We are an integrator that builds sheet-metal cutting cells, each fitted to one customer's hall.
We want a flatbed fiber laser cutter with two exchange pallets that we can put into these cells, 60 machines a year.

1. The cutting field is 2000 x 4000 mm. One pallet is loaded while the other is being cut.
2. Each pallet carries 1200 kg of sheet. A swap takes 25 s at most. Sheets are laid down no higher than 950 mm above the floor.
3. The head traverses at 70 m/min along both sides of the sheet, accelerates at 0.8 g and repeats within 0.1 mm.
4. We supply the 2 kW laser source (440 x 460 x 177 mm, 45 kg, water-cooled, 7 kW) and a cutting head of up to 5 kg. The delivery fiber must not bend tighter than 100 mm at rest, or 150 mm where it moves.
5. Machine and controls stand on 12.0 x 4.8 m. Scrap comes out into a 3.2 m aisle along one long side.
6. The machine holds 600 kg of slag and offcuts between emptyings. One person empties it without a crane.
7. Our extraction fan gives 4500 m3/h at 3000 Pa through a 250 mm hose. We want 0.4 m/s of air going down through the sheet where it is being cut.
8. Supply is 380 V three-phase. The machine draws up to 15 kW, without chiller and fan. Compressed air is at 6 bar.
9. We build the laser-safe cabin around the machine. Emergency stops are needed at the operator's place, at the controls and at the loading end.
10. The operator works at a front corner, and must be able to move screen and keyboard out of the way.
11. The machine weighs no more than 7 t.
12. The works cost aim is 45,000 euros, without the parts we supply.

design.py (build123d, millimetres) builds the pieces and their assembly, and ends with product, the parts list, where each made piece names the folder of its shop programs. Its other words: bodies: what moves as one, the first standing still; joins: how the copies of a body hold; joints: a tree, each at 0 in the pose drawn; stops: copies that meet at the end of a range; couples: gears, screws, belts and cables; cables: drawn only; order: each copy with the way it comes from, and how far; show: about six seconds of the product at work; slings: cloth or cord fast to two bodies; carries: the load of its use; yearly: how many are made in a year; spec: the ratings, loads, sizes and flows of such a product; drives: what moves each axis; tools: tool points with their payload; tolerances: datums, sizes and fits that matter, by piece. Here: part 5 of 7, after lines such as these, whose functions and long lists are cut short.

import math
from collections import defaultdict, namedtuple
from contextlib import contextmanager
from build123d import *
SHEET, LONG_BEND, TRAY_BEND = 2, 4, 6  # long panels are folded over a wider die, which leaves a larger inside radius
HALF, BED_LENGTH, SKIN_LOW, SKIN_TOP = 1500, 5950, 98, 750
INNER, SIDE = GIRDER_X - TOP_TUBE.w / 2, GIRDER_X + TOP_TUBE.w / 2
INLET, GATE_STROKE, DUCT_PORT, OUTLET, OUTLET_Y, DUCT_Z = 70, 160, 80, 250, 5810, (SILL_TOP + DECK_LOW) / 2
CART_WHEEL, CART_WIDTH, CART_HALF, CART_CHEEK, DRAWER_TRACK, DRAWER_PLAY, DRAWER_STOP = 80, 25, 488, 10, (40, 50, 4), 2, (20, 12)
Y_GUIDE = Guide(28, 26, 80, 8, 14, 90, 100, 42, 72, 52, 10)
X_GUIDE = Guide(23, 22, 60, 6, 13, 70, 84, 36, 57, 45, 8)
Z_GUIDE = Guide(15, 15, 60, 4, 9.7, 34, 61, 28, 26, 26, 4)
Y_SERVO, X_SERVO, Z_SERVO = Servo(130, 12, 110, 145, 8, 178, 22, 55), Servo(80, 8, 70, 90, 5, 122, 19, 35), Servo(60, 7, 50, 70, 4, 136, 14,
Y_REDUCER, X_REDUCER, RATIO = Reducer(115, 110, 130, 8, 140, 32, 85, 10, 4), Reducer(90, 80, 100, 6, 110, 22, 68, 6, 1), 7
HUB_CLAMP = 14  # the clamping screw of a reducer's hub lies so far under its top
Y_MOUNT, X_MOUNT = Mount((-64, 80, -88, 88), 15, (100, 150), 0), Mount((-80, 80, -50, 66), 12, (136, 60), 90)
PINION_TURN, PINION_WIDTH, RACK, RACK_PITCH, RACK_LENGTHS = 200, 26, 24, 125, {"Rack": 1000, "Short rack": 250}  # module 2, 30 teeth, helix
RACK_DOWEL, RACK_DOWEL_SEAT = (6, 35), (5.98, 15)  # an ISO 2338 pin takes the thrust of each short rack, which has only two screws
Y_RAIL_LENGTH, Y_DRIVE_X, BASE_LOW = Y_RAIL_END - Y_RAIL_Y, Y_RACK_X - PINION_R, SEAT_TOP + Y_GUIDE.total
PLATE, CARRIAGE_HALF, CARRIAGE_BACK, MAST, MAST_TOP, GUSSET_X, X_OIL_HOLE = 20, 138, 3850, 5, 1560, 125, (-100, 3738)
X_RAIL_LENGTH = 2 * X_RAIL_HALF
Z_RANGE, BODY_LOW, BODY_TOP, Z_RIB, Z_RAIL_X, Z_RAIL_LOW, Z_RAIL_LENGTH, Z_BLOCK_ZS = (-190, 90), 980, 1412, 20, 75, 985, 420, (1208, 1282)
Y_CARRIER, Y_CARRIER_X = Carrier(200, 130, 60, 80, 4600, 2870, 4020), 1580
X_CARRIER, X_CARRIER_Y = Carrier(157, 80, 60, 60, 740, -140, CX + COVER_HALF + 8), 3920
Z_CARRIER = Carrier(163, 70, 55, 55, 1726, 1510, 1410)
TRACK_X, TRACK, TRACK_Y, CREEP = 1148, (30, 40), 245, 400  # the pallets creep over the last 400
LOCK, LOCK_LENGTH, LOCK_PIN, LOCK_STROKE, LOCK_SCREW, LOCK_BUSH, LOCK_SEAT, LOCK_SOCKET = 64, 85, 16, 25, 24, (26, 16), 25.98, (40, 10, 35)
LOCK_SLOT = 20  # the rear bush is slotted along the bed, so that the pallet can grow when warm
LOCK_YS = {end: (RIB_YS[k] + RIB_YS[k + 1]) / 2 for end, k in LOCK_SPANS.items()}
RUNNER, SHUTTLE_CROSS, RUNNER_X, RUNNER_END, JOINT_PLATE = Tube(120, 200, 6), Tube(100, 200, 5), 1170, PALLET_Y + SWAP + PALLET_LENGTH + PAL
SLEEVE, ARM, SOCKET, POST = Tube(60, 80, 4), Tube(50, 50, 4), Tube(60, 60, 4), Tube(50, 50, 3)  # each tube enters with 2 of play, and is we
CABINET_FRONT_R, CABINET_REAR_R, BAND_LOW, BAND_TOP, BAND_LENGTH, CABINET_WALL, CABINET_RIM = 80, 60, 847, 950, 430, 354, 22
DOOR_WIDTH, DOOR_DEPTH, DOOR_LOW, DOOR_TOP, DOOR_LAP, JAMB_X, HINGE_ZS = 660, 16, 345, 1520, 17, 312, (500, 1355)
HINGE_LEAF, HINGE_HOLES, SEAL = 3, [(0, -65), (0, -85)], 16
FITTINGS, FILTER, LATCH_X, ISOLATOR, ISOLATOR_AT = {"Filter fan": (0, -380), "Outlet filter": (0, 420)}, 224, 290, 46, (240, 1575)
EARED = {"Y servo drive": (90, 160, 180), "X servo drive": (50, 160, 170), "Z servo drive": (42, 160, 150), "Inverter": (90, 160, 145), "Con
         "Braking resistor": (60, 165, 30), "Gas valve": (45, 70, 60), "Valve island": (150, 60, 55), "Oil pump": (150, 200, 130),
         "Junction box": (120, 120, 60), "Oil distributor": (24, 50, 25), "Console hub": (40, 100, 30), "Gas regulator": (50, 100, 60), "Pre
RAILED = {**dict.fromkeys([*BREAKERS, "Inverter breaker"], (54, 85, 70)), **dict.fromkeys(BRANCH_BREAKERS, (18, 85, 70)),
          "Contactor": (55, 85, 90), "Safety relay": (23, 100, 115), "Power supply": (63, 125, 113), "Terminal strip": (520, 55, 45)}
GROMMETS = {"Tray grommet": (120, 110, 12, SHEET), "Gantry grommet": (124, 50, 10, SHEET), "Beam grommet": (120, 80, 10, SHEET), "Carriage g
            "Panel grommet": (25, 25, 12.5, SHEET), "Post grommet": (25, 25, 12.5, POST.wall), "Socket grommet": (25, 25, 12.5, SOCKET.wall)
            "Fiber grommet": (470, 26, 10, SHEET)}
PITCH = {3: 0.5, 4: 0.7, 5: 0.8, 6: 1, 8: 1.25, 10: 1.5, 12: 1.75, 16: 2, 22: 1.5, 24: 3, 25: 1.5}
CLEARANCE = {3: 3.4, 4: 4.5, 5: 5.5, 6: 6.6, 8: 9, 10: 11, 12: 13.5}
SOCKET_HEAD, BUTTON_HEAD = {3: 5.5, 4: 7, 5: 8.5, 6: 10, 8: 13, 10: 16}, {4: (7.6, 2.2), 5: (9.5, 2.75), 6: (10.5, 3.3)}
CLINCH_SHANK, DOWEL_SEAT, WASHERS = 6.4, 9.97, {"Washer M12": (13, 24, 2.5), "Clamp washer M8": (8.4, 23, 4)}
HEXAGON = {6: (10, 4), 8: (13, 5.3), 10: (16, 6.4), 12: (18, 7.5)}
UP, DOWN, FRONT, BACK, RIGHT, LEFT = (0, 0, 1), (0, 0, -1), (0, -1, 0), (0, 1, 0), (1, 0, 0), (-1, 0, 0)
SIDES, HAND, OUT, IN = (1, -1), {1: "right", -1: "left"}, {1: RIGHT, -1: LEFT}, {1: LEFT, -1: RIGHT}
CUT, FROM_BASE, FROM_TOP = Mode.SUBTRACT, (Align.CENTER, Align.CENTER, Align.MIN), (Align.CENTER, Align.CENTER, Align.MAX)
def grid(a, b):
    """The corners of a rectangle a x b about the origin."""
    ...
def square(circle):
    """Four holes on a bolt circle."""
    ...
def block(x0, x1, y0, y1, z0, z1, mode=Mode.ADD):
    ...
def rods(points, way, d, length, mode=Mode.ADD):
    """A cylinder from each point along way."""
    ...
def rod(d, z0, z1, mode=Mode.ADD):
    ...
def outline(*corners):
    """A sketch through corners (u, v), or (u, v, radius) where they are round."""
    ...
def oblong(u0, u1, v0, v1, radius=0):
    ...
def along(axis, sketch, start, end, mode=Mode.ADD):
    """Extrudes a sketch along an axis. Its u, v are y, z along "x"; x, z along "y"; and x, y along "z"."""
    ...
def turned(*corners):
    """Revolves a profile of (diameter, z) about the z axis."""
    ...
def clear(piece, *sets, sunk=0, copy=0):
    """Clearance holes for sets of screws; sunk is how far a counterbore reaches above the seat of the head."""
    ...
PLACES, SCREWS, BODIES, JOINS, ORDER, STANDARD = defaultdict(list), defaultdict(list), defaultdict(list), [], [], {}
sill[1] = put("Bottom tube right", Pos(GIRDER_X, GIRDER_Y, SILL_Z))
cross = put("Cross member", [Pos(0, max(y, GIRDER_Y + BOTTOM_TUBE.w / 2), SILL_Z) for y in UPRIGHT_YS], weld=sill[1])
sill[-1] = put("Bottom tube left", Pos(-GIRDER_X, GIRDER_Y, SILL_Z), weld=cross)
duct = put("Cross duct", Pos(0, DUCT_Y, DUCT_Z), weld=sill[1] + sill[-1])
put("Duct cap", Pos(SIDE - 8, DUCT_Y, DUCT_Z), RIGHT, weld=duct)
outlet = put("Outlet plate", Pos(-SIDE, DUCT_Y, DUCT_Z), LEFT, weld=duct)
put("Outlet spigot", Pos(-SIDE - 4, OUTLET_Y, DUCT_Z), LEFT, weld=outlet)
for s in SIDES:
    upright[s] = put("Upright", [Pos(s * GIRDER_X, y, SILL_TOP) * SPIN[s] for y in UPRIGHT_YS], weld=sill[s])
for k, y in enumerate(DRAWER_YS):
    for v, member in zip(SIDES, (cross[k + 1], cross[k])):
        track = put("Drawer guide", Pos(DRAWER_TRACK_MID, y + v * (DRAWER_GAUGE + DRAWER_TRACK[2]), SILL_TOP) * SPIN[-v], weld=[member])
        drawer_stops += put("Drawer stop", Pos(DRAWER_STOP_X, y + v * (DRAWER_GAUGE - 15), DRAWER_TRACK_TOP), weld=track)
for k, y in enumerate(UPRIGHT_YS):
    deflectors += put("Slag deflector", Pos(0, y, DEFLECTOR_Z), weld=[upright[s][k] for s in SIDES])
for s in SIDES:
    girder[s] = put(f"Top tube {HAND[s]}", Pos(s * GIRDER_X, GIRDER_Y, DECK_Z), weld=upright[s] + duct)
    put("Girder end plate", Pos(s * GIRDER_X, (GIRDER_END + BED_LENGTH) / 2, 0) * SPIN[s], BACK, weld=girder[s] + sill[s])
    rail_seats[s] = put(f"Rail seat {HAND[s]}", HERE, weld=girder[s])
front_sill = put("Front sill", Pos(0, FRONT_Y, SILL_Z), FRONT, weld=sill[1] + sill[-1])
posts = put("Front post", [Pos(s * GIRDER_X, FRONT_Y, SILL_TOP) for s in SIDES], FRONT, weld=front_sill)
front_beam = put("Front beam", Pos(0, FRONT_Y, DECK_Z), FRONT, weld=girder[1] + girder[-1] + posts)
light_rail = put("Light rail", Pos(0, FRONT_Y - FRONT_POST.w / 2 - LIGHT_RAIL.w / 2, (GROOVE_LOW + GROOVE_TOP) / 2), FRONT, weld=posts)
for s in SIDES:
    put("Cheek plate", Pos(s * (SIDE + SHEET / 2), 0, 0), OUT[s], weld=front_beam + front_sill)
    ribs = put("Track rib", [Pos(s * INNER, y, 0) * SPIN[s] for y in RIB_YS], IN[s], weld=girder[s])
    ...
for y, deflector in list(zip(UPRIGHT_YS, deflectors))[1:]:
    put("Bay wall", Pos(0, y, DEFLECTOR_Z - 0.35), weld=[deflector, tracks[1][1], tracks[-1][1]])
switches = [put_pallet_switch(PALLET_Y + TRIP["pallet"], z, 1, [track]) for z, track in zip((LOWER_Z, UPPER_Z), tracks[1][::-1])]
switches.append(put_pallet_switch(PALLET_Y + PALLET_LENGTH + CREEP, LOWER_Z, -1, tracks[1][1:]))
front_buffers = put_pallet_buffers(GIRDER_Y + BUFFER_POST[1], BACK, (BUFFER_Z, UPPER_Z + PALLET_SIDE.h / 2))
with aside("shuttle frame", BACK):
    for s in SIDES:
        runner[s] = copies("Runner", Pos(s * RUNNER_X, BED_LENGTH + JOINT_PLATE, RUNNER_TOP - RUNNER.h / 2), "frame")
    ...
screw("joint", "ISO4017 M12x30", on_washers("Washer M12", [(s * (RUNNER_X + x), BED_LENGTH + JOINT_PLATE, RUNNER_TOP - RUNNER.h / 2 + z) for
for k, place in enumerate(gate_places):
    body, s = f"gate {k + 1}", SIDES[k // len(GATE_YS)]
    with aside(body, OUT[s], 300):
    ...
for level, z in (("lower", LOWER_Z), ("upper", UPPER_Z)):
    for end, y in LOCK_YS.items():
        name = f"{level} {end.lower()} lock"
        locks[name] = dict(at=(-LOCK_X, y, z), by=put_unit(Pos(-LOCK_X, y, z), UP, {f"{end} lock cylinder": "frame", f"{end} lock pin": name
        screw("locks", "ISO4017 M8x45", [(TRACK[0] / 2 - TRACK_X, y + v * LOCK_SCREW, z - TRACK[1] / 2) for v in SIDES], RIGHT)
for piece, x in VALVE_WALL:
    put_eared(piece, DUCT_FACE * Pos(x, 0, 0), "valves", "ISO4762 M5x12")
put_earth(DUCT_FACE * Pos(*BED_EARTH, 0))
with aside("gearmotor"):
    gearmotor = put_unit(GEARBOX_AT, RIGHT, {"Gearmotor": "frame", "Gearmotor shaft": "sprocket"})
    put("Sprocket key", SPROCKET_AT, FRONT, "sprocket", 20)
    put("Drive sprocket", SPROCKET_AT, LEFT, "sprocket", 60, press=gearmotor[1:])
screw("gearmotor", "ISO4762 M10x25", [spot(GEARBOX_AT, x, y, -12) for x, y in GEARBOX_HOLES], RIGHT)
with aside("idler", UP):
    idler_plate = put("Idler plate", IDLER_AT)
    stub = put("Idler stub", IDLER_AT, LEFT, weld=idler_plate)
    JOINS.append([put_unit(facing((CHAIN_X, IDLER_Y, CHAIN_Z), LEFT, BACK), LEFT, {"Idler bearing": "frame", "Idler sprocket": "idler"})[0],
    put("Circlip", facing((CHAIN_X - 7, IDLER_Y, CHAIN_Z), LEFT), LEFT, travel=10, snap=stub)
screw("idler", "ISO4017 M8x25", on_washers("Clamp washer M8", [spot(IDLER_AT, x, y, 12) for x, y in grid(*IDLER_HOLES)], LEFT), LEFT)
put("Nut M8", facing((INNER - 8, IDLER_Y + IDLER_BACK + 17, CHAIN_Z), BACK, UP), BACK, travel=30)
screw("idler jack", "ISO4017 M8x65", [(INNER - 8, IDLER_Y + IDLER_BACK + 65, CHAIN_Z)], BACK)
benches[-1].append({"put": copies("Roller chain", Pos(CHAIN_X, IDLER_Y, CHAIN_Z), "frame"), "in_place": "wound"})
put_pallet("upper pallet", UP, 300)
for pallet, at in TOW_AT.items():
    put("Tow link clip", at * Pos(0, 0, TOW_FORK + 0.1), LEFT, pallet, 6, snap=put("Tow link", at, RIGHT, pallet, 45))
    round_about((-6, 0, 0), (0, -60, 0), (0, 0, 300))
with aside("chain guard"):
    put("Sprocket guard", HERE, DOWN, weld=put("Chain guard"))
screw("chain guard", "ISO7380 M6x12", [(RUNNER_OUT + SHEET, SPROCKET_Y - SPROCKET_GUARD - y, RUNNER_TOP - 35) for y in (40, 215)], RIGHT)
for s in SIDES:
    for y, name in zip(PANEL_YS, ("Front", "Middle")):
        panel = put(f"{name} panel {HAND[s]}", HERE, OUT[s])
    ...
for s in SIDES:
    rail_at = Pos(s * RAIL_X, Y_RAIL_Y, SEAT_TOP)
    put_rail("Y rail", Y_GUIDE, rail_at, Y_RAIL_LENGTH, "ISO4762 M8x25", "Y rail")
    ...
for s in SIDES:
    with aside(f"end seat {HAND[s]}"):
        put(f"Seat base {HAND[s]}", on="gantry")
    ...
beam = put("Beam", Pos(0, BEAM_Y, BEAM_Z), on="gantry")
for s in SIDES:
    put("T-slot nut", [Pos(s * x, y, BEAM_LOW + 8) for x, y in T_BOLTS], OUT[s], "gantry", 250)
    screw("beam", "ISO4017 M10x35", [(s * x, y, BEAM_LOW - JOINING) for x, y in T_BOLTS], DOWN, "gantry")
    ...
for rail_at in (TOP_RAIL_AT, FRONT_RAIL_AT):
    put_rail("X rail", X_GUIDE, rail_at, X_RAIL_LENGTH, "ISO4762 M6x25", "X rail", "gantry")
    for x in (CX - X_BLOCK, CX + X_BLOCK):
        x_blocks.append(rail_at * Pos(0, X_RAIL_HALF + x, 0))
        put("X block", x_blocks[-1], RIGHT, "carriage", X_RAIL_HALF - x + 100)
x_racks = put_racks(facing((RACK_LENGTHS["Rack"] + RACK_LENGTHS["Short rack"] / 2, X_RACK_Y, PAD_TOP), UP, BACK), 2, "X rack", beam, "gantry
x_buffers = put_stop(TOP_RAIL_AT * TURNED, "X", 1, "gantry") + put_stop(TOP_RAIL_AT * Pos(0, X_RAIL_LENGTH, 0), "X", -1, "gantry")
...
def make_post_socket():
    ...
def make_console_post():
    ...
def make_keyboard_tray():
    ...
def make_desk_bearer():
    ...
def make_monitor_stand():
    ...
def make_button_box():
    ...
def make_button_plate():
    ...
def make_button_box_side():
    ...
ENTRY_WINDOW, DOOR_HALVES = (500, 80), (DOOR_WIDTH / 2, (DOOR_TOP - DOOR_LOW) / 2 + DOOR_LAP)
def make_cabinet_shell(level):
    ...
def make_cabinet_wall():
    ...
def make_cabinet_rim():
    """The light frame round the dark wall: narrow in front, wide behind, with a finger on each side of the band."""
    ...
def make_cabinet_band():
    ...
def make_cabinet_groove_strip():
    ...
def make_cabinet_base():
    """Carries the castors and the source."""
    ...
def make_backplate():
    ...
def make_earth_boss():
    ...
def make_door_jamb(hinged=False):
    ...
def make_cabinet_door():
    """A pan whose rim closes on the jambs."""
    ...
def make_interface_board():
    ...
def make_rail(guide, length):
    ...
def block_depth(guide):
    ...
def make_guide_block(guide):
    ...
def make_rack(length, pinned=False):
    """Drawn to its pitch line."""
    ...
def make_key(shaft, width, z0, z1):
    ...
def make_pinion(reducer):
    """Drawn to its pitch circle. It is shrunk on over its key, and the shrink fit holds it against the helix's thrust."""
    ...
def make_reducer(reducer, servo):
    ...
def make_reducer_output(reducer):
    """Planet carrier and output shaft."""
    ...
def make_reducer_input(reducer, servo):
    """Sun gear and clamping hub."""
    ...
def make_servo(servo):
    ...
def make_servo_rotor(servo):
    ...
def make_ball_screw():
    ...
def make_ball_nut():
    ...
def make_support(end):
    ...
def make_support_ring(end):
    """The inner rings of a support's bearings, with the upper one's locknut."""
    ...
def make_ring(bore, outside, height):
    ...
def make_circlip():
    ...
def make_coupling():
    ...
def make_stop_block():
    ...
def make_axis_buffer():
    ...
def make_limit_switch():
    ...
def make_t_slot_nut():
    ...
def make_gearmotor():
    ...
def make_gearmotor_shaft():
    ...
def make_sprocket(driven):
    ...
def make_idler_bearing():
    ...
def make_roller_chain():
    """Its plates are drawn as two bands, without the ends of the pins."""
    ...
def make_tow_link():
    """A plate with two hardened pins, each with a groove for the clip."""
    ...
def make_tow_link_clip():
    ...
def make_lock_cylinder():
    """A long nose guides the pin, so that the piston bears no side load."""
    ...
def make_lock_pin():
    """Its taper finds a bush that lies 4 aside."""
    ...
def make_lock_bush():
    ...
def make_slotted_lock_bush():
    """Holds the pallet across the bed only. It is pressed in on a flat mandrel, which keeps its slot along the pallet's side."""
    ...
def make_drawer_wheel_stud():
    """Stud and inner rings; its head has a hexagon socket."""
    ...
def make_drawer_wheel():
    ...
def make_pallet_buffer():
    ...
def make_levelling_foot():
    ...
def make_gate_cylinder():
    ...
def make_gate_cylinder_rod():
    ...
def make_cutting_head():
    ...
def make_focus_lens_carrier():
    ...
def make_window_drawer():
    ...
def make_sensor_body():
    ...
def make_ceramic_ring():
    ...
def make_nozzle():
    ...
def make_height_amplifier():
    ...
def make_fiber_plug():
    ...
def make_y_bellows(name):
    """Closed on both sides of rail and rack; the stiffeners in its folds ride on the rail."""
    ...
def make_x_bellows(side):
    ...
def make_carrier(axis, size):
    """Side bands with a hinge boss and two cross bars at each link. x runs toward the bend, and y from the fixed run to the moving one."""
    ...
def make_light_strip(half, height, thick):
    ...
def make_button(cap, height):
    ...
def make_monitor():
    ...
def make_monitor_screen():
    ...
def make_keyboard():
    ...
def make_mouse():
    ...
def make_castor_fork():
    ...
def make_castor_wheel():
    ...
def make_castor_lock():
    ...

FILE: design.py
SOURCE, SOURCE_PORTS = (440, 460, 177), {"fiber": (-70, 118.5), "water in": (-100, 131.5), "water out": (-84, 96), "mains": (190, 50), "control": (60, 70),
                                       "chiller in": (20, 125), "chiller out": (100, 125)}


def make_laser_source():
    w, depth, h = SOURCE
    with BuildPart() as part:
        block(-w / 2, w / 2, 0, depth, 0, h)
        block(-w / 2 - 24, w / 2 + 24, 0, depth, 0, 3)
        rods([(x, depth, z) for x, z in SOURCE_PORTS.values()], BACK, 18, 10)
        clear("Laser source", "source")
    return part.part


def make_eared_unit(piece):
    """A case on two ears, with its row of plugs."""
    w, h, depth = EARED[piece]
    with BuildPart() as part:
        block(-w / 2, w / 2, -h / 2 - 14, h / 2 + 14, 0, 3)
        block(-w / 2, w / 2, -h / 2, h / 2, 3, depth - 12)
        with Locations((0, 0, depth - 12)):
            with GridLocations(0, h / 3.5, 1, 3):
                Box(w / 2, h / 5, 12, align=FROM_BASE)
        rods([(0, v * (h / 2 + 7), 0) for v in SIDES], UP, CLEARANCE[5], 3, CUT)
    return part.part


def make_railed_unit(piece):
    """A case that snaps onto the 35 mm rail of EN 60715."""
    w, h, depth = RAILED[piece]
    with BuildPart() as part:
        along("x", outline((-h / 2, 0), (h / 2, 0), (h / 2, 0.65 * depth), (h / 4, 0.65 * depth), (h / 4, depth), (-h / 4, depth), (-h / 4, 0.65 * depth), (-h / 2, 0.65 * depth)), -w / 2, w / 2)
        for v in SIDES:
            along("x", outline((v * 17.6, 0), (v * 17.6, -1.1), (v * 17, -1.1), (v * 17.8, -3), (v * 19, -3), (v * 19, 0)), -w / 2, w / 2)
    return part.part


def make_mounting_rail():
    half = [(12.5, 1), (12.5, 7.5), (17.5, 7.5), (17.5, 6.5), (13.5, 6.5), (13.5, 0)]
    with BuildPart() as part:
        along("x", outline(*half, *[(-y, z) for y, z in half[::-1]]), -305, 305)
        clear("Mounting rail", "backplate")
    return part.part


def make_wiring_duct():
    with BuildPart() as part:
        block(-310, 310, -20, 20, 0, 60)
        block(-310, 310, -18.5, 18.5, 1.5, 60, CUT)
        with Locations((0, 0, 12)):
            with GridLocations(20, 0, 30, 1):
                Box(12, 40, 60, align=FROM_BASE, mode=CUT)
        clear("Wiring duct", "backplate")
    return part.part


def snap_neck(w, h, depth):
    """What passes through a window w x h in the sheet behind z = 0, with a barb on two sides."""
    block(0.2 - w / 2, w / 2 - 0.2, 0.2 - h / 2, h / 2 - 0.2, -depth, 0)
    for v in SIDES:
        along("x", outline((v * (h / 2 - 0.2), -SHEET - 0.1), (v * (h / 2 + 0.5), -SHEET - 0.1), (v * (h / 2 - 0.2), -SHEET - 4)), -w / 4, w / 4)


def make_filter(depth):
    w = h = FILTER
    with BuildPart() as part:
        along("z", oblong(-w / 2 - 14, w / 2 + 14, -h / 2 - 14, h / 2 + 14, 6), 0, 10)
        snap_neck(w, h, depth)
        block(2 - w / 2, w / 2 - 2, 2 - h / 2, h / 2 - 2, -depth, 0, CUT)
        with GridLocations(0, 14, 1, 15):
            Box(w - 10, 8, 10, align=FROM_BASE, mode=CUT)
        if depth > 30:
            rod(50, -depth, -25)
            with Locations((0, 0, -depth + 20)):
                Box(w - 2, 30, 30)
                Box(30, h - 2, 30)
    return part.part


def make_main_isolator():
    with BuildPart() as part:
        along("z", oblong(-33, 33, -33, 33, 5), 0, 8)
        rod(50, 8, 20)
        block(-6, 6, -28, 28, 20, 38)
        snap_neck(ISOLATOR, ISOLATOR, 60)
    return part.part


def make_door_seal():
    """A hollow profile, drawn at its free height; the latch squeezes it by 2: about 0.04 N a mm, or 75 N at the latch."""
    w, h = DOOR_HALVES

    def frame(inset):
        return oblong(inset - w, w - inset, inset - h, h - inset, 24 - inset)

    with BuildPart() as part:
        along("z", frame(4) - frame(16), -SHEET - SEAL, -SHEET)
        along("z", frame(5.5) - frame(14.5), 1.5 - SHEET - SEAL, -SHEET - 2, CUT)
        rods([(0, 10 - h, -DOOR_DEPTH / 2)], BACK, 3, 8, CUT)  # vent
    return part.part


def make_hinge_pin():
    with BuildPart() as part:
        turned((0, -50), (14, -50, 5), (14, 0), (8, 0), (8, 28), (6, 30), (0, 30))
        block(-4, 4, -DOOR_DEPTH / 2, 0, -44, 0)
        block(-7, 7, -DOOR_DEPTH / 2, HINGE_LEAF - DOOR_DEPTH / 2, -95, 0)
        clear("Hinge pin", "hinges")
    return part.part


def make_hinge_socket():
    with BuildPart() as part:
        turned((0, 0), (14, 0), (14, 50, 5), (0, 50))
        block(-DOOR_DEPTH / 2, 0, -4, 4, 0, 44)
        rod(8.2, 0, 32, CUT)
    return part.part


def make_latch_housing():
    with BuildPart() as part:
        turned((8.1, -DOOR_DEPTH - SHEET), (22, -DOOR_DEPTH - SHEET), (22, 0), (28, 0), (26, 4), (16, 4), (16, -6), (8.1, -6))
    return part.part


def make_latch_cam():
    """The tongue's flanks are ramps that draw 3.5, which is more than the seal stands proud."""
    back = -DOOR_DEPTH - SHEET
    with BuildPart() as part:
        rod(8, back, 2)
        along("x", outline((-13, back - 5), (13, back - 5), (13, back - 3.5), (3, back), (-3, back), (-13, back - 3.5)), -10, 45)
    return part.part


def make_cable_entry_frame():
    w, h = ENTRY_WINDOW
    with BuildPart() as part:
        along("z", oblong(-w / 2 - 10, w / 2 + 10, -h / 2 - 10, h / 2 + 10, 6), 0, 8)
        snap_neck(w, h, 10)
        along("z", oblong(15 - w / 2, w / 2 - 15, -17, 17, 8), -10, 8, CUT)
    return part.part


# ======================================================================================================== bought: fasteners
def hexagon(flats, z0, z1):
    with BuildSketch(mode=Mode.PRIVATE) as sketch:
        RegularPolygon(flats / 2, 6, major_radius=False)
    return along("z", sketch.sketch, z0, z1)


def make_screw(size):
    standard, (d, length) = size.split()[0], map(int, size.split(" M")[1].split("x"))
    with BuildPart() as part:
        rod(d, -length, 0)
        if standard == "ISO4762":
            rod(SOCKET_HEAD[d], 0, d)
        elif standard == "ISO7380":
            head, height = BUTTON_HEAD[d]
            turned((0, 0), (head, 0), (head, 0.15 * height), (0.9 * head, 0.4 * height), (0.42 * head, height), (0, height))
        else:
            hexagon(HEXAGON[d][0], 0, HEXAGON[d][1])
    return part.part


def make_nut(d, flats, height):
    with BuildPart() as part:
        hexagon(flats, 0, height)
        rod(d, 0, height, CUT)
    return part.part

def make_pivot_nut():
    with BuildPart() as part:
        turned((25, 0), (38, 0), (38, 10.5), (25, 10.5))
        with PolarLocations(19, 4):
            Box(4, 5, 10.5, align=FROM_BASE, mode=CUT)
    return part.part


def make_disc_spring():
    """Pressed from 2.85 to 2: 1450 N, which makes about 9 N m of friction."""
    with BuildPart() as part:
        turned((25.4, 0), (50, 0.75), (50, 2), (25.4, 1.25))
    return part.part


def make_clinch_nut():
    with BuildPart() as part:
        turned((5, -0.9), (CLINCH_SHANK, -0.9), (CLINCH_SHANK, 0), (8.7, 0), (8.7, 2), (5, 2))
    return part.part


def make_earth_lug():
    with BuildPart() as part:
        rod(12, 0, 1)
        block(0, 13, -3, 3, 0, 1)
        rods([(11, 0, 3.5)], RIGHT, 8, 11)
        rod(6.4, 0, 1, CUT)
    return part.part


def make_grommet(w, h, radius, t):
    """Lines a hole w x h in a sheet that lies from z = 0 to t."""
    with BuildPart() as part:
        for more, z0, z1, mode in ((0.6, -1.5, 0, Mode.ADD), (0, 0, t, Mode.ADD), (4, t, t + 1.5, Mode.ADD), (-1.5, -1.5, t + 1.5, CUT)):
            along("z", oblong(-w / 2 - more, w / 2 + more, -h / 2 - more, h / 2 + more, radius + more), z0, z1, mode)
    return part.part


def make_dowel(d, length):
    with BuildPart() as part:
        turned((0, 0), (0.8 * d, 0), (d, 0.1 * d), (d, length - 0.1 * d), (0.8 * d, length), (0, length))
    return part.part


def placed(piece, part):
    return [place * part for place in PLACES[piece]]


if __name__ == "__main__":
    assembly = Compound(children=[
        *placed("Roller chain", make_roller_chain()),  # Roller chain
        *placed("Pleated bellows X right", make_x_bellows(1)),  # Pleated bellows X right
        *placed("Pleated bellows X left", make_x_bellows(-1)),  # Pleated bellows X left
        *placed("Cable carrier chain Z", make_carrier("Z", Z_CARRIER)),  # Cable carrier chain Z
        *placed("Cable carrier chain X", make_carrier("X", X_CARRIER)),  # Cable carrier chain X
        *placed("Pleated bellows Y front", make_y_bellows("front")),  # Pleated bellows Y front
        *placed("Pleated bellows Y rear", make_y_bellows("rear")),  # Pleated bellows Y rear
        *placed("Cable carrier chain Y", make_carrier("Y", Y_CARRIER)),  # Cable carrier chain Y
        *placed("Bottom tube right", make_bottom_tube(1)),  # Bottom tube right
        *placed("Cross member", make_cross_member()),  # Cross member
        *placed("Bottom tube left", make_bottom_tube(-1)),  # Bottom tube left
        *placed("Cross duct", make_cross_duct()),  # Cross duct
        *placed("Duct cap", make_duct_cap()),  # Duct cap
        *placed("Outlet plate", make_outlet_plate()),  # Outlet plate
        *placed("Outlet spigot", make_outlet_spigot()),  # Outlet spigot
        *placed("Upright", make_upright()),  # Upright
        *placed("Drawer guide", make_drawer_guide()),  # Drawer guide
        *placed("Slag deflector", make_slag_deflector()),  # Slag deflector
        *placed("Bay wall", make_bay_wall()),  # Bay wall
        *placed("Spark shield", make_spark_shield()),  # Spark shield
        *placed("Lock shield", make_spark_shield(True)),  # Lock shield
        *placed("Buffer post", make_buffer_post()),  # Buffer post
        *placed("Rail seat right", make_rail_seat(1)),  # Rail seat right
        *placed("Rail seat left", make_rail_seat(-1)),  # Rail seat left
        *placed("Top tube right", make_top_tube(1)),  # Top tube right
        *placed("Girder end plate", make_girder_end_plate()),  # Girder end plate
        *placed("Top tube left", make_top_tube(-1)),  # Top tube left
        *placed("Front sill", make_front_sill()),  # Front sill
        *placed("Front post", make_front_post()),  # Front post
        *placed("Front beam", make_front_beam()),  # Front beam
        *placed("Light rail", make_light_rail()),  # Light rail
        *placed("Cheek plate", make_cheek_plate()),  # Cheek plate
        *placed("Track rib", make_track_rib()),  # Track rib
        *placed("Bed track", make_bed_track()),  # Bed track
        *placed("Chain guide", make_chain_guide()),  # Chain guide
        *placed("Idler lug", make_idler_lug()),  # Idler lug
        *placed("Foot block", make_foot_block()),  # Foot block
        *placed("Switch arm", make_switch_arm()),  # Switch arm
        *placed("Limit switch", make_limit_switch()),  # Limit switch
        *placed("Pallet buffer", make_pallet_buffer()),  # Pallet buffer
        *placed("Levelling foot", make_levelling_foot()),  # Levelling foot
        *placed("Foot locknut", make_nut(24, 36, 12)),  # Foot locknut
        *placed("Runner", make_runner()),  # Runner
        *placed("Shuttle cross member", make_shuttle_cross_member()),  # Shuttle cross member
        *placed("Gearmotor plate", make_gearmotor_plate()),  # Gearmotor plate
        *placed("Joint plate", make_joint_plate()),  # Joint plate
        *placed("Buffer plate", make_buffer_plate()),  # Buffer plate
        *placed("Rear post", make_rear_post()),  # Rear post
        *placed("Shuttle track", make_track(RUNNER_END - BED_LENGTH - 2)),  # Shuttle track
        *placed("Shuttle rib", make_shuttle_rib()),  # Shuttle rib
        *placed("Rear strip", make_rear_strip()),  # Rear strip
        *placed("Pallet side", make_pallet_side()),  # Pallet side
        *placed("Pallet cross tube", make_pallet_cross_tube()),  # Pallet cross tube
        *placed("Pallet end cap", make_pallet_end_cap()),  # Pallet end cap
        *placed("Tow block", make_tow_block()),  # Tow block
        *placed("Tow link", make_tow_link()),  # Tow link
        *placed("Tow link clip", make_tow_link_clip()),  # Tow link clip
        *placed("Lock socket", make_lock_socket()),  # Lock socket
        *placed("Lock bush", make_lock_bush()),  # Lock bush
        *placed("Slotted lock bush", make_slotted_lock_bush()),  # Slotted lock bush
        *placed("Stop lug", make_stop_lug()),  # Stop lug
        *placed("Slag cap", make_slag_cap()),  # Slag cap
        *placed("Slat comb", make_slat_comb()),  # Slat comb
        *placed("Wheel axle", make_wheel_axle()),  # Wheel axle
        *placed("Pallet wheel", make_pallet_wheel()),  # Pallet wheel
        *placed("Bearing inner ring", make_ring(20, 27, 12)),  # Bearing inner ring
        *placed("Bearing outer ring", make_ring(27.5, 42, 12)),  # Bearing outer ring
        *placed("Circlip", make_circlip()),  # Circlip
        *placed("Slat", make_slat()),  # Slat
        *placed("Washer M12", make_ring(*WASHERS["Washer M12"])),  # Washer M12
        *placed("Gate plate", make_gate_plate()),  # Gate plate
        *placed("Gate guide", make_gate_guide()),  # Gate guide
        *placed("Cylinder bracket", make_cylinder_bracket()),  # Cylinder bracket
        *placed("Extraction gate", make_extraction_gate()),  # Extraction gate
        *placed("Nut M8", make_nut(8, 13, 6.8)),  # Nut M8
        *placed("Gate cylinder", make_gate_cylinder()),  # Gate cylinder
        *placed("Gate cylinder rod", make_gate_cylinder_rod()),  # Gate cylinder rod
        *placed("Front lock cylinder", make_lock_cylinder()),  # Front lock cylinder
        *placed("Front lock pin", make_lock_pin()),  # Front lock pin
        *placed("Rear lock cylinder", make_lock_cylinder()),  # Rear lock cylinder
        *placed("Rear lock pin", make_lock_pin()),  # Rear lock pin
        *placed("Oil pump", make_eared_unit("Oil pump")),  # Oil pump
        *placed("Valve island", make_eared_unit("Valve island")),  # Valve island
        *placed("Gas valve", make_eared_unit("Gas valve")),  # Gas valve
        *placed("Gas regulator", make_eared_unit("Gas regulator")),  # Gas regulator
        *placed("Pressure switch", make_eared_unit("Pressure switch")),  # Pressure switch
        *placed("Junction box", make_eared_unit("Junction box")),  # Junction box
        *placed("Serrated washer", make_ring(6.4, 11, 1)),  # Serrated washer
        *placed("Earth lug", make_earth_lug()),  # Earth lug
        *placed("Gearmotor", make_gearmotor()),  # Gearmotor
        *placed("Gearmotor shaft", make_gearmotor_shaft()),  # Gearmotor shaft
        *placed("Sprocket key", make_key(35, 10, -31, 4)),  # Sprocket key
        *placed("Drive sprocket", make_sprocket(True)),  # Drive sprocket
        *placed("Idler plate", make_idler_plate()),  # Idler plate
        *placed("Idler stub", make_idler_stub()),  # Idler stub
        *placed("Idler bearing", make_idler_bearing()),  # Idler bearing
        *placed("Idler sprocket", make_sprocket(False)),  # Idler sprocket
        *placed("Clamp washer M8", make_ring(*WASHERS["Clamp washer M8"])),  # Clamp washer M8
        *placed("Chain guard", make_chain_guard()),  # Chain guard
        *placed("Sprocket guard", make_sprocket_guard()),  # Sprocket guard
        *placed("Idler guard", make_idler_guard()),  # Idler guard
        *placed("Front panel right", make_side_panel(0, 1)),  # Front panel right
        *placed("Panel grommet", make_grommet(*GROMMETS["Panel grommet"])),  # Panel grommet
        *placed("Top border", make_top_border()),  # Top border
        *placed("Bottom border", make_bottom_border()),  # Bottom border
        *placed("Middle panel right", make_side_panel(1, 1)),  # Middle panel right
        *placed("Rear panel right", make_rear_panel(1)),  # Rear panel right
        *placed("Front panel left", make_side_panel(0, -1)),  # Front panel left
        *placed("Middle panel left", make_side_panel(1, -1)),  # Middle panel left
        *placed("Rear panel left", make_rear_panel(-1)),  # Rear panel left
        *placed("Y rail", make_rail(Y_GUIDE, Y_RAIL_LENGTH)),  # Y rail
        *placed("Y block", make_guide_block(Y_GUIDE)),  # Y block
        *placed("Rack", make_rack(RACK_LENGTHS["Rack"])),  # Rack
        *placed("Short rack", make_rack(RACK_LENGTHS["Short rack"], pinned=True)),  # Short rack
        *placed("Rack dowel", make_dowel(*RACK_DOWEL)),  # Rack dowel
        *placed("Stop block", make_stop_block()),  # Stop block
        *placed("Axis buffer", make_axis_buffer()),  # Axis buffer
        *placed("Y striker", make_striker("Y", Y_GUIDE)),  # Y striker
        *placed("X striker", make_striker("X", X_GUIDE)),  # X striker
        *placed("Seat base right", make_seat_base(1)),  # Seat base right
        *placed("Seat cheek", make_seat_cheek()),  # Seat cheek
        *placed("Joining plate right", make_joining_plate(1)),  # Joining plate right
        *placed("Mesh lug", make_mesh_lug()),  # Mesh lug
        *placed("Beam dowel", make_dowel(10, 24)),  # Beam dowel
        *placed("Shoe plate", make_shoe_plate()),  # Shoe plate
        *placed("Oil distributor", make_eared_unit("Oil distributor")),  # Oil distributor
        *placed("Seat base left", make_seat_base(-1)),  # Seat base left
        *placed("Joining plate left", make_joining_plate(-1)),  # Joining plate left
        *placed("Beam", make_beam()),  # Beam
        *placed("T-slot nut", make_t_slot_nut()),  # T-slot nut
        *placed("Y reducer plate", make_reducer_plate("Y", Y_REDUCER, Y_MOUNT)),  # Y reducer plate
        *placed("Y reducer", make_reducer(Y_REDUCER, Y_SERVO)),  # Y reducer
        *placed("Y reducer output", make_reducer_output(Y_REDUCER)),  # Y reducer output
        *placed("Y reducer input", make_reducer_input(Y_REDUCER, Y_SERVO)),  # Y reducer input
        *placed("Y pinion key", make_key(Y_REDUCER.shaft, Y_REDUCER.key, 2, 30)),  # Y pinion key
        *placed("Y pinion", make_pinion(Y_REDUCER)),  # Y pinion
        *placed("Y servo", make_servo(Y_SERVO)),  # Y servo
        *placed("Y servo rotor", make_servo_rotor(Y_SERVO)),  # Y servo rotor
        *placed("X rail", make_rail(X_GUIDE, X_RAIL_LENGTH)),  # X rail
        *placed("X block", make_guide_block(X_GUIDE)),  # X block
        *placed("Beam tray", make_beam_tray("Beam tray")),  # Beam tray
        *placed("Fiber guard", make_fiber_guard()),  # Fiber guard
        *placed("Fiber grommet", make_grommet(*GROMMETS["Fiber grommet"])),  # Fiber grommet
        *placed("X carrier tray", make_beam_tray("X carrier tray")),  # X carrier tray
        *placed("Clinch nut", make_clinch_nut()),  # Clinch nut
        *placed("Beam grommet", make_grommet(*GROMMETS["Beam grommet"])),  # Beam grommet
        *placed("Saddle plate", make_saddle_plate()),  # Saddle plate
        *placed("Z body", make_z_body()),  # Z body
        *placed("Gusset", make_gusset()),  # Gusset
        *placed("X reducer plate", make_reducer_plate("X", X_REDUCER, X_MOUNT)),  # X reducer plate
        *placed("X reducer", make_reducer(X_REDUCER, X_SERVO)),  # X reducer
        *placed("X reducer output", make_reducer_output(X_REDUCER)),  # X reducer output
        *placed("X reducer input", make_reducer_input(X_REDUCER, X_SERVO)),  # X reducer input
        *placed("X pinion key", make_key(X_REDUCER.shaft, X_REDUCER.key, 2, 30)),  # X pinion key
        *placed("X pinion", make_pinion(X_REDUCER)),  # X pinion
        *placed("X servo", make_servo(X_SERVO)),  # X servo
        *placed("X servo rotor", make_servo_rotor(X_SERVO)),  # X servo rotor
        *placed("Carriage mast", make_carriage_mast()),  # Carriage mast
        *placed("Z rail", make_rail(Z_GUIDE, Z_RAIL_LENGTH)),  # Z rail
        *placed("Z block", make_guide_block(Z_GUIDE)),  # Z block
        *placed("Ball screw", make_ball_screw()),  # Ball screw
        *placed("Ball nut", make_ball_nut()),  # Ball nut
        *placed("Nut housing", make_nut_housing()),  # Nut housing
        *placed("Lower support", make_support("Lower")),  # Lower support
        *placed("Lower support ring", make_support_ring("Lower")),  # Lower support ring
        *placed("Z buffer", make_ring(17, 30, 4)),  # Z buffer
        *placed("Upper support", make_support("Upper")),  # Upper support
        *placed("Upper support ring", make_support_ring("Upper")),  # Upper support ring
        *placed("Coupling", make_coupling()),  # Coupling
        *placed("Z motor plate", make_z_motor_plate()),  # Z motor plate
        *placed("Z servo", make_servo(Z_SERVO)),  # Z servo
        *placed("Z servo rotor", make_servo_rotor(Z_SERVO)),  # Z servo rotor
        *placed("Z slide", make_z_slide()),  # Z slide
        *placed("Z carrier bracket", make_z_carrier_bracket()),  # Z carrier bracket
        *placed("Cutting head", make_cutting_head()),  # Cutting head
        *placed("Focus lens carrier", make_focus_lens_carrier()),  # Focus lens carrier
        *placed("Window drawer", make_window_drawer()),  # Window drawer
        *placed("Sensor body", make_sensor_body()),  # Sensor body
        *placed("Ceramic ring", make_ceramic_ring()),  # Ceramic ring
        *placed("Nozzle", make_nozzle()),  # Nozzle
        *placed("Height amplifier", make_height_amplifier()),  # Height amplifier
        *placed("Fiber plug", make_fiber_plug()),  # Fiber plug
        *placed("End cover side right", make_end_cover_side(1)),  # End cover side right
        *placed("Beam hood", make_beam_hood()),  # Beam hood
        *placed("Hood step", make_hood_step()),  # Hood step
        *placed("Hood wall", make_hood_wall()),  # Hood wall
        *placed("End cover front", make_end_cover_front()),  # End cover front
        *placed("Gantry grommet", make_grommet(*GROMMETS["Gantry grommet"])),  # Gantry grommet
        *placed("Motor hood", make_motor_hood()),  # Motor hood
        *placed("Cover cleat", make_cover_cleat()),  # Cover cleat
        *placed("End cover side left", make_end_cover_side(-1)),  # End cover side left
        *placed("Z cover side right", make_z_cover_side(1)),  # Z cover side right
        *placed("X carrier shelf", make_x_carrier_shelf()),  # X carrier shelf
        *placed("Carriage grommet", make_grommet(*GROMMETS["Carriage grommet"])),  # Carriage grommet
        *placed("Z cover trim", make_z_cover_trim()),  # Z cover trim
        *placed("Z cover side left", make_z_cover_side(-1)),  # Z cover side left
        *placed("Z cover", make_z_cover()),  # Z cover
        *placed("Z light strip", make_light_strip(CARRIAGE_HALF - 10, 40, 4)),  # Z light strip
        *placed("Y carrier bracket", make_y_carrier_bracket()),  # Y carrier bracket

        *placed("Light strip", make_light_strip(SIDE - 2, 32, 7)),  # Light strip
        *placed("Upper fascia", make_fascia("Upper")),  # Upper fascia
        *placed("Upper corner cap", make_corner_cap("Upper")),  # Upper corner cap
        *placed("Upper corner rim", make_corner_rim("Upper")),  # Upper corner rim
        *placed("Lower fascia", make_fascia("Lower")),  # Lower fascia
        *placed("Lower corner cap", make_corner_cap("Lower")),  # Lower corner cap
        *placed("Lower corner rim", make_corner_rim("Lower")),  # Lower corner rim
        *placed("Front guard", make_front_guard()),  # Front guard
        *placed("Corner guard", make_corner_guard()),  # Corner guard
        *placed("Guard fence", make_guard_fence()),  # Guard fence
        *placed("Fence stay", make_fence_stay()),  # Fence stay
        *placed("Side tray", make_side_tray()),  # Side tray
        *placed("Tray nose", make_tray_nose()),  # Tray nose
        *placed("Tray lid", make_tray_lid()),  # Tray lid
        *placed("Tray bracket", make_tray_bracket()),  # Tray bracket
        *placed("Tray gusset", make_tray_gusset()),  # Tray gusset
        *placed("Tray peg", make_tray_peg()),  # Tray peg
        *placed("Duct tread", make_duct_tread()),  # Duct tread
        *placed("Duct riser", make_duct_riser()),  # Duct riser
        *placed("Riser lug", make_riser_lug()),  # Riser lug
        *placed("Cable hood", make_cable_hood()),  # Cable hood
        *placed("Cable hood side", make_cable_hood_side()),  # Cable hood side
        *placed("Cabinet tie", make_cabinet_tie()),  # Cabinet tie
        *placed("Tray grommet", make_grommet(*GROMMETS["Tray grommet"])),  # Tray grommet
        *placed("Scrap drawer", make_scrap_drawer()),  # Scrap drawer
        *placed("Drawer front", make_drawer_front()),  # Drawer front
        *placed("Drawer stop", make_drawer_stop()),  # Drawer stop
        *placed("Drawer rib", make_drawer_rib()),  # Drawer rib
        *placed("Drawer end", make_drawer_end()),  # Drawer end
        *placed("Drawer cheek", make_drawer_cheek()),  # Drawer cheek
        *placed("Drawer leg", make_drawer_leg()),  # Drawer leg
        *placed("Drawer handle", make_drawer_handle()),  # Drawer handle
        *placed("Drawer wheel stud", make_drawer_wheel_stud()),  # Drawer wheel stud
        *placed("Drawer wheel", make_drawer_wheel()),  # Drawer wheel
        *placed("Rear cover", make_rear_cover()),  # Rear cover
        *placed("Rear button cover", make_rear_cover("Rear button cover")),  # Rear button cover
        *placed("Shuttle button panel", make_shuttle_panel("Shuttle button panel")),  # Shuttle button panel
        *placed("Shuttle panel", make_shuttle_panel()),  # Shuttle panel
        *placed("Shuttle end panel", make_shuttle_end_panel()),  # Shuttle end panel
        *placed("Console wall plate", make_console_wall_plate()),  # Console wall plate
        *placed("Pivot bracket", make_pivot_bracket()),  # Pivot bracket
        *placed("Pivot bush", make_pivot_bush()),  # Pivot bush
        *placed("Arm sleeve", make_arm_sleeve()),  # Arm sleeve
        *placed("Pivot pin", make_pivot_pin()),  # Pivot pin
        *placed("Sleeve cap", make_tube_plug(SLEEVE)),  # Sleeve cap
        *placed("Arm tube", make_arm_tube()),  # Arm tube
        *placed("Post socket", make_post_socket()),  # Post socket
        *placed("Socket cap", make_tube_plug(SOCKET)),  # Socket cap
        *placed("Socket grommet", make_grommet(*GROMMETS["Socket grommet"])),  # Socket grommet
        *placed("Console post", make_console_post()),  # Console post
        *placed("Keyboard tray", make_keyboard_tray()),  # Keyboard tray
        *placed("Desk bearer", make_desk_bearer()),  # Desk bearer
        *placed("Monitor stand", make_monitor_stand()),  # Monitor stand
        *placed("Button box", make_button_box()),  # Button box
        *placed("Button plate", make_button_plate()),  # Button plate
        *placed("Button box side", make_button_box_side()),  # Button box side
        *placed("Post grommet", make_grommet(*GROMMETS["Post grommet"])),  # Post grommet
        *placed("Swing stop pin", make_dowel(10, 24)),  # Swing stop pin
        *placed("Stop button", make_button(50, 32)),  # Stop button
        *placed("Button nut", make_ring(22, 30, 6)),  # Button nut
        *placed("Start button", make_button(22, 10)),  # Start button
        *placed("Pause button", make_button(22, 10)),  # Pause button
        *placed("Monitor", make_monitor()),  # Monitor
        *placed("Monitor screen", make_monitor_screen()),  # Monitor screen
        *placed("Console hub", make_eared_unit("Console hub")),  # Console hub
        *placed("Friction washer", make_friction_washer()),  # Friction washer
        *placed("Disc spring", make_disc_spring()),  # Disc spring
        *placed("Pivot nut", make_pivot_nut()),  # Pivot nut
        *placed("Keyboard", make_keyboard()),  # Keyboard
        *placed("Mouse", make_mouse()),  # Mouse
        *placed("Cabinet lower shell", make_cabinet_shell("lower")),  # Cabinet lower shell
        *placed("Cabinet wall", make_cabinet_wall()),  # Cabinet wall
        *placed("Cabinet upper shell", make_cabinet_shell("upper")),  # Cabinet upper shell
        *placed("Cabinet base", make_cabinet_base()),  # Cabinet base
        *placed("Backplate", make_backplate()),  # Backplate
        *placed("Earth boss", make_earth_boss()),  # Earth boss
        *placed("Cabinet groove strip", make_cabinet_groove_strip()),  # Cabinet groove strip
        *placed("Door jamb", make_door_jamb()),  # Door jamb
        *placed("Hinge jamb", make_door_jamb(True)),  # Hinge jamb
        *placed("Cabinet rim", make_cabinet_rim()),  # Cabinet rim
        *placed("Cabinet band", make_cabinet_band()),  # Cabinet band
        *placed("Cabinet light strip", make_light_strip(CABINET_WALL - 34, 22, 4)),  # Cabinet light strip
        *placed("Castor fork", make_castor_fork()),  # Castor fork
        *placed("Castor wheel", make_castor_wheel()),  # Castor wheel
        *placed("Castor lock", make_castor_lock()),  # Castor lock
        *placed("Laser source", make_laser_source()),  # Laser source
        *placed("Wiring duct", make_wiring_duct()),  # Wiring duct
        *placed("Mounting rail", make_mounting_rail()),  # Mounting rail
        *placed("Source breaker", make_railed_unit("Source breaker")),  # Source breaker
        *placed("Drive breaker", make_railed_unit("Drive breaker")),  # Drive breaker
        *placed("Control breaker", make_railed_unit("Control breaker")),  # Control breaker
        *placed("Y breaker", make_railed_unit("Y breaker")),  # Y breaker
        *placed("X breaker", make_railed_unit("X breaker")),  # X breaker
        *placed("Z breaker", make_railed_unit("Z breaker")),  # Z breaker
        *placed("Inverter breaker", make_railed_unit("Inverter breaker")),  # Inverter breaker
        *placed("Contactor", make_railed_unit("Contactor")),  # Contactor
        *placed("Safety relay", make_railed_unit("Safety relay")),  # Safety relay
        *placed("Power supply", make_railed_unit("Power supply")),  # Power supply
        *placed("Terminal strip", make_railed_unit("Terminal strip")),  # Terminal strip
        *placed("Y servo drive", make_eared_unit("Y servo drive")),  # Y servo drive
        *placed("X servo drive", make_eared_unit("X servo drive")),  # X servo drive
        *placed("Z servo drive", make_eared_unit("Z servo drive")),  # Z servo drive
        *placed("Inverter", make_eared_unit("Inverter")),  # Inverter
        *placed("Braking resistor", make_eared_unit("Braking resistor")),  # Braking resistor
        *placed("Control PC", make_eared_unit("Control PC")),  # Control PC
        *placed("Backplate grommet", make_grommet(*GROMMETS["Backplate grommet"])),  # Backplate grommet
        *placed("Board spacer", make_ring(3.2, 7, 8)),  # Board spacer
        *placed("Interface board", make_interface_board()),  # Interface board
        *placed("Cable entry frame", make_cable_entry_frame()),  # Cable entry frame
        *placed("Main isolator", make_main_isolator()),  # Main isolator
        *placed("Cabinet door", make_cabinet_door()),  # Cabinet door
        *placed("Filter fan", make_filter(107)),  # Filter fan
        *placed("Outlet filter", make_filter(20)),  # Outlet filter
        *placed("Door seal", make_door_seal()),  # Door seal
        *placed("Latch housing", make_latch_housing()),  # Latch housing
        *placed("Latch cam", make_latch_cam()),  # Latch cam
        *placed("Hinge pin", make_hinge_pin()),  # Hinge pin
        *placed("Hinge socket", make_hinge_socket()),  # Hinge socket
        *placed("Button screw M4x10", make_screw("ISO7380 M4x10")),  # Button screw M4x10
        *placed("Button screw M5x8", make_screw("ISO7380 M5x8")),  # Button screw M5x8
        *placed("Button screw M5x10", make_screw("ISO7380 M5x10")),  # Button screw M5x10
        *placed("Button screw M5x12", make_screw("ISO7380 M5x12")),  # Button screw M5x12
        *placed("Button screw M5x16", make_screw("ISO7380 M5x16")),  # Button screw M5x16
        *placed("Button screw M6x10", make_screw("ISO7380 M6x10")),  # Button screw M6x10
        *placed("Button screw M6x12", make_screw("ISO7380 M6x12")),  # Button screw M6x12
        *placed("Cap screw M3x10", make_screw("ISO4762 M3x10")),  # Cap screw M3x10
        *placed("Cap screw M3x16", make_screw("ISO4762 M3x16")),  # Cap screw M3x16
        *placed("Cap screw M3x20", make_screw("ISO4762 M3x20")),  # Cap screw M3x20
        *placed("Cap screw M3x25", make_screw("ISO4762 M3x25")),  # Cap screw M3x25
        *placed("Cap screw M4x12", make_screw("ISO4762 M4x12")),  # Cap screw M4x12
        *placed("Cap screw M4x16", make_screw("ISO4762 M4x16")),  # Cap screw M4x16
        *placed("Cap screw M4x20", make_screw("ISO4762 M4x20")),  # Cap screw M4x20
        *placed("Cap screw M5x8", make_screw("ISO4762 M5x8")),  # Cap screw M5x8
        *placed("Cap screw M5x12", make_screw("ISO4762 M5x12")),  # Cap screw M5x12
        *placed("Cap screw M5x16", make_screw("ISO4762 M5x16")),  # Cap screw M5x16
        *placed("Cap screw M5x30", make_screw("ISO4762 M5x30")),  # Cap screw M5x30
        *placed("Cap screw M6x10", make_screw("ISO4762 M6x10")),  # Cap screw M6x10
        *placed("Cap screw M6x12", make_screw("ISO4762 M6x12")),  # Cap screw M6x12
        *placed("Cap screw M6x16", make_screw("ISO4762 M6x16")),  # Cap screw M6x16
        *placed("Cap screw M6x20", make_screw("ISO4762 M6x20")),  # Cap screw M6x20
        *placed("Cap screw M6x25", make_screw("ISO4762 M6x25")),  # Cap screw M6x25
        *placed("Cap screw M6x30", make_screw("ISO4762 M6x30")),  # Cap screw M6x30
        *placed("Cap screw M6x45", make_screw("ISO4762 M6x45")),  # Cap screw M6x45
        *placed("Cap screw M8x16", make_screw("ISO4762 M8x16")),  # Cap screw M8x16
        *placed("Cap screw M8x20", make_screw("ISO4762 M8x20")),  # Cap screw M8x20
        *placed("Cap screw M8x25", make_screw("ISO4762 M8x25")),  # Cap screw M8x25
        *placed("Cap screw M8x30", make_screw("ISO4762 M8x30")),  # Cap screw M8x30
        *placed("Cap screw M10x25", make_screw("ISO4762 M10x25")),  # Cap screw M10x25
        *placed("Hex bolt M6x12", make_screw("ISO4017 M6x12")),  # Hex bolt M6x12
        *placed("Hex bolt M8x16", make_screw("ISO4017 M8x16")),  # Hex bolt M8x16
        *placed("Hex bolt M8x25", make_screw("ISO4017 M8x25")),  # Hex bolt M8x25
        *placed("Hex bolt M8x45", make_screw("ISO4017 M8x45")),  # Hex bolt M8x45
        *placed("Hex bolt M8x65", make_screw("ISO4017 M8x65")),  # Hex bolt M8x65
        *placed("Hex bolt M10x35", make_screw("ISO4017 M10x35")),  # Hex bolt M10x35
        *placed("Hex bolt M12x30", make_screw("ISO4017 M12x30")),  # Hex bolt M12x30
    ])

# ======================================================================================================== product
LIGHT, WHITE, DARK, BLACK, BLUE, GREY = "#dfe1e3 paint", "#f1f2f3 paint", "#3a3b3d paint", "#141415 paint", "#24488f paint", "#55575a paint"
CYAN, BLACK_PLASTIC, GREY_PLASTIC = "#12c8e6 plastic", "black plastic", "#b9bcc0 plastic"
S235, DC01, ALLOY = "mild steel S235", "steel DC01", "aluminium 6061-T6"


def both(*names):
    return [f"{name} {hand}" for name in names for hand in HAND.values()]


def made(material, finish, *names):
    return {name: {"folder": name.lower().replace(" ", "_"), "material": material, "finish": finish} for name in names}


def bought(name, parts, **more):
    """parts: {piece: (material, finish, grams, threads...)} of one unit."""
    return {piece: {"bought": name, "material": material, "finish": finish, "grams": grams, **({"threads": sum(threads, [])} if threads else {}), **more}
            for piece, (material, finish, grams, *threads) in parts.items()}


def thread(d, points, way, length, male=False):
    return [{"male": male, "d": d, "pitch": PITCH[d], "from": list(p), "to": list(Vector(p) + Vector(way) * length)} for p in points]


def guide_set(axis, name, guide, length, rail_kg_m, block_grams):
    holes = thread(guide.block_screw, [(x, y, guide.total) for x, y in grid(guide.across, guide.along)], DOWN, block_depth(guide))
    return bought(f"linear ball guide {name}", {f"{axis} rail": ("steel", "steel", round(rail_kg_m * length)), f"{axis} block": ("steel", "steel", block_grams, holes)})


def drive_set(axis, reducer, servo, grams):
    holes = thread(reducer.screw, [(x, y, 0) for x, y in square(reducer.circle)], UP, 16), thread(servo.screw, [(x, y, reducer.length) for x, y in square(servo.circle)], DOWN, 18)
    clamp = thread(4, [(servo.shaft / 2 + 5, -0.75, reducer.length - HUB_CLAMP)], FRONT, 12)
    return {**bought(f"planetary reducer {reducer.flange}, {RATIO}:1", {f"{axis} reducer": ("steel", "aluminium", 0.7 * grams, *holes), f"{axis} reducer output": ("steel", "steel", 0.23 * grams),
                                                                        f"{axis} reducer input": ("steel", "steel", 0.07 * grams, clamp)}),
            **bought(f"parallel key DIN 6885, {reducer.key} wide", {f"{axis} pinion key": ("steel", "steel", round(0.18 * reducer.key ** 2))})}


def servo_set(axis, name, grams):
    return bought(name, {f"{axis} servo": ("aluminium", "black paint", 0.7 * grams), f"{axis} servo rotor": ("steel", "steel", 0.3 * grams)})


PIECES = {
    **made(S235, DARK, *both("Bottom tube", "Top tube"), "Cross member", "Cross duct", "Outlet plate", "Outlet spigot", "Duct cap", "Upright", "Girder end plate", "Front sill", "Front post", "Front beam", "Cheek plate",
           "Idler lug", "Cylinder bracket", "Gate plate", "Gate guide", "Idler plate", "Drawer front", "Drawer leg", "Drawer handle", "Duct tread", "Duct riser", "Riser lug", "Cabinet tie", "Buffer post"),
    **made(S235, BLACK, "Light rail", "Slag deflector", "Track rib", "Bed track", "Chain guide", "Foot block", "Extraction gate", "Scrap drawer", "Runner", "Shuttle cross member", "Gearmotor plate", "Joint plate",
           "Buffer plate", "Rear post", "Shuttle track", "Shuttle rib", "Rear strip", "Pallet side", "Pallet end cap", "Tow block", "Drawer guide", "Pallet cross tube", "Slat comb", "Slat", "Guard fence", "Tray bracket", "Y carrier bracket", "Carriage mast",
           "Z carrier bracket", "X carrier shelf", "Switch arm", "Fence stay", "Bay wall", "Spark shield", "Lock shield", "Lock socket", "Stop lug", "Slag cap", "Chain guard", "Sprocket guard", "Idler guard",
           "Tray gusset", "Tray peg", "Drawer stop", "Drawer rib", "Drawer end", "Drawer cheek"),
    **made(S235, "steel", *both("Rail seat")), **made(S235, "blackened steel", "Y striker", "X striker"),
    **made("alloy steel 42CrMo4", "blackened steel", "Pallet wheel"), **made("structural steel S355", "steel", "Wheel axle"), **made("structural steel S355", DARK, "Idler stub"), **made(S235, WHITE, "Cover cleat"),
    **made(DC01, DARK, *both("Front panel", "Middle panel"), "Cabinet wall", "Cable hood", "Cable hood side"),
    **made(DC01, LIGHT, *both("Rear panel"), "Top border", "Bottom border", "Lower fascia", "Upper corner cap", "Lower corner cap", "Upper corner rim", "Lower corner rim", "Side tray", "Tray nose", "Tray lid",
           "Rear cover", "Rear button cover", "Shuttle panel", "Shuttle button panel", "Shuttle end panel", "Cabinet lower shell", "Cabinet upper shell", "Cabinet rim", "Cabinet door", "Door jamb", "Hinge jamb", "Button box", "Button plate", "Button box side"),
    **made(DC01, BLUE, "Upper fascia", "End cover front", "Z cover trim"),
    **made(DC01, BLACK, "Front guard", "Corner guard", "Beam tray", "X carrier tray", "Fiber guard", "Hood wall"),
    **made(DC01, WHITE, *both("End cover side", "Z cover side"), "Beam hood", "Motor hood", "Hood step", "Shoe plate", "Z cover"), **made(DC01, GREY, "Cabinet groove strip"),
    **made(ALLOY, "aluminium", *both("Seat base", "Joining plate"), "Seat cheek", "Mesh lug", "Y reducer plate", "X reducer plate", "Saddle plate", "Z body", "Gusset", "Z motor plate", "Nut housing", "Z slide"),
    **made("aluminium 6063-T6", "aluminium", "Beam"), **made(ALLOY, BLUE, "Cabinet band"),
    **made(S235, GREY, "Console wall plate", "Pivot bracket", "Pivot pin", "Arm sleeve", "Arm tube", "Post socket", "Console post"),
    **made("phosphor bronze", "bronze", "Pivot bush", "Friction washer"),
    **made(S235, LIGHT, "Cabinet base", "Backplate", "Earth boss", "Keyboard tray", "Desk bearer", "Monitor stand"), **made("FR4", "green plastic", "Interface board"),

    **guide_set("Y", "HGW30", Y_GUIDE, Y_RAIL_LENGTH, 4.47, 1090), **guide_set("X", "HGW25, self-oiling", X_GUIDE, X_RAIL_LENGTH, 3.21, 590), **guide_set("Z", "HGH15, self-oiling", Z_GUIDE, Z_RAIL_LENGTH, 1.45, 180),
    **bought("ground helical rack and pinion set, module 2", {"Rack": ("steel", "steel", 4100), "Short rack": ("steel", "steel", 1030), "Y pinion": ("steel", "steel", 560), "X pinion": ("steel", "steel", 620)}),
    **drive_set("Y", Y_REDUCER, Y_SERVO, 7800), **drive_set("X", X_REDUCER, X_SERVO, 3700),
    **servo_set("Y", "AC servo motor 220 V 1.5 kW, 4.8 N m, with multi-turn absolute encoder", 6300), **servo_set("X", "AC servo motor 220 V 750 W, 2.4 N m, with multi-turn absolute encoder", 2600),
    **servo_set("Z", "AC servo motor 220 V 400 W, 1.27 N m, with multi-turn absolute encoder and 24 V brake", 1600),
    **bought("ball screw 16 x 10 with flanged, self-oiling nut", {"Ball screw": ("steel", "steel", 570), "Ball nut": ("steel", "steel", 220)}),
    **bought("support bearing unit BF12", {"Lower support": ("steel", "blackened steel", 300), "Lower support ring": ("steel", "steel", 30)}),
    **bought("angular contact bearing unit BK12", {"Upper support": ("steel", "blackened steel", 350), "Upper support ring": ("steel", "steel", 70)}),
    **bought("disc coupling 10 x 14, clamping", {"Coupling": ("aluminium", "aluminium", 55, thread(3, [(10.5, 0.75, z) for z in (6, 28)], BACK, 9))}),
    **bought("polyurethane buffer ring 17 x 30", {"Z buffer": ("rubber", "black rubber", 3)}), **bought("polyurethane buffer pad", {"Axis buffer": ("rubber", "black rubber", 55)}),
    **bought("rail end stop block", {"Stop block": ("steel", "blackened steel", 560)}), **bought("inductive limit switch 24 V, three wires, NPN, NC, 5 mm on all metals, spatter-proof steel case", {"Limit switch": ("stainless steel 304", "stainless steel", 45)}),
    **bought("T-slot nut DIN 508, M10 x 12", {"T-slot nut": ("steel", "blackened steel", 22, thread(10, [(0, 0, -7)], UP, 14))}),
    **bought("worm geared motor 380 V 2.2 kW, 30:1, with brake", {"Gearmotor": ("aluminium", "#4a6a8a paint", 38000), "Gearmotor shaft": ("steel", "steel", 4500)}),
    **bought("parallel key DIN 6885, 10 x 8 x 35", {"Sprocket key": ("steel", "steel", 22)}), **bought("sprocket 12B, 25 teeth", {"Drive sprocket": ("steel", "blackened steel", 1900)}),
    **bought("idler sprocket 12B, 25 teeth, with ball bearing", {"Idler sprocket": ("steel", "blackened steel", 1500), "Idler bearing": ("steel", "steel", 60)}),
    **bought("roller chain 12B-1", {"Roller chain": ("steel", "blackened steel", 15000)}),
    **bought("connecting link 12B-2, hardened pins", {"Tow link": ("steel", "blackened steel", 22)}), **bought("spring clip for a 12B connecting link", {"Tow link clip": ("spring steel", "blackened steel", 2)}),
    **{piece: kind for end in LOCK_YS for piece, kind in bought(f"locating pin air cylinder 50 x {LOCK_STROKE}, guided round pin {LOCK_PIN}, two reed switches", {
        f"{end} lock cylinder": ("aluminium", "aluminium", 750, thread(8, [(LOCK / 2, v * LOCK_SCREW, -TRACK[1] / 2) for v in SIDES], LEFT, 19)), f"{end} lock pin": ("steel", "steel", 250)}).items()},
    **bought("hardened bush DIN 179, 16 x 26 x 16", {"Lock bush": ("steel", "steel", 40)}),
    **bought(f"hardened slotted locating bush, slot {LOCK_PIN} x {LOCK_SLOT}, 26 x 16", {"Slotted lock bush": ("steel", "steel", 33)}),
    **bought("cast-iron wheel 80 x 25 on sealed ball bearings, with M12 stud", {"Drawer wheel": ("cast iron", "black paint", 750), "Drawer wheel stud": ("steel", "zinc steel", 120, thread(12, [(0, 0, 0)], DOWN, CART_CHEEK, True))}),
    **bought("ribbed tube plug 60 x 80", {"Sleeve cap": ("LDPE", "#55575a plastic", 20)}), **bought("ribbed tube plug 60 x 60", {"Socket cap": ("LDPE", "#55575a plastic", 15)}),
    **bought("rubber buffer 50 x 35, M8", {"Pallet buffer": ("rubber", "black rubber", 110, thread(8, [(0, 0, 0)], DOWN, 10, True))}),
    **bought("levelling foot M24", {"Levelling foot": ("cast iron", "black paint", 3600, thread(24, [(0, 0, 32)], UP, 96, True))}),
    **bought("air cylinder ISO 6432, 20 x 160", {"Gate cylinder": ("aluminium", "aluminium", 270, thread(22, [(0, 0, 0)], FRONT, 14, True)),
                                                 "Gate cylinder rod": ("steel", "steel", 100, thread(8, [(0, -GATE_STROKE - 43, 0)], BACK, 20, True))}),
    **bought("ball bearing 6004-2RS, sealed, 20 x 42 x 12", {"Bearing inner ring": ("steel", "steel", 29), "Bearing outer ring": ("steel", "steel", 40)}),
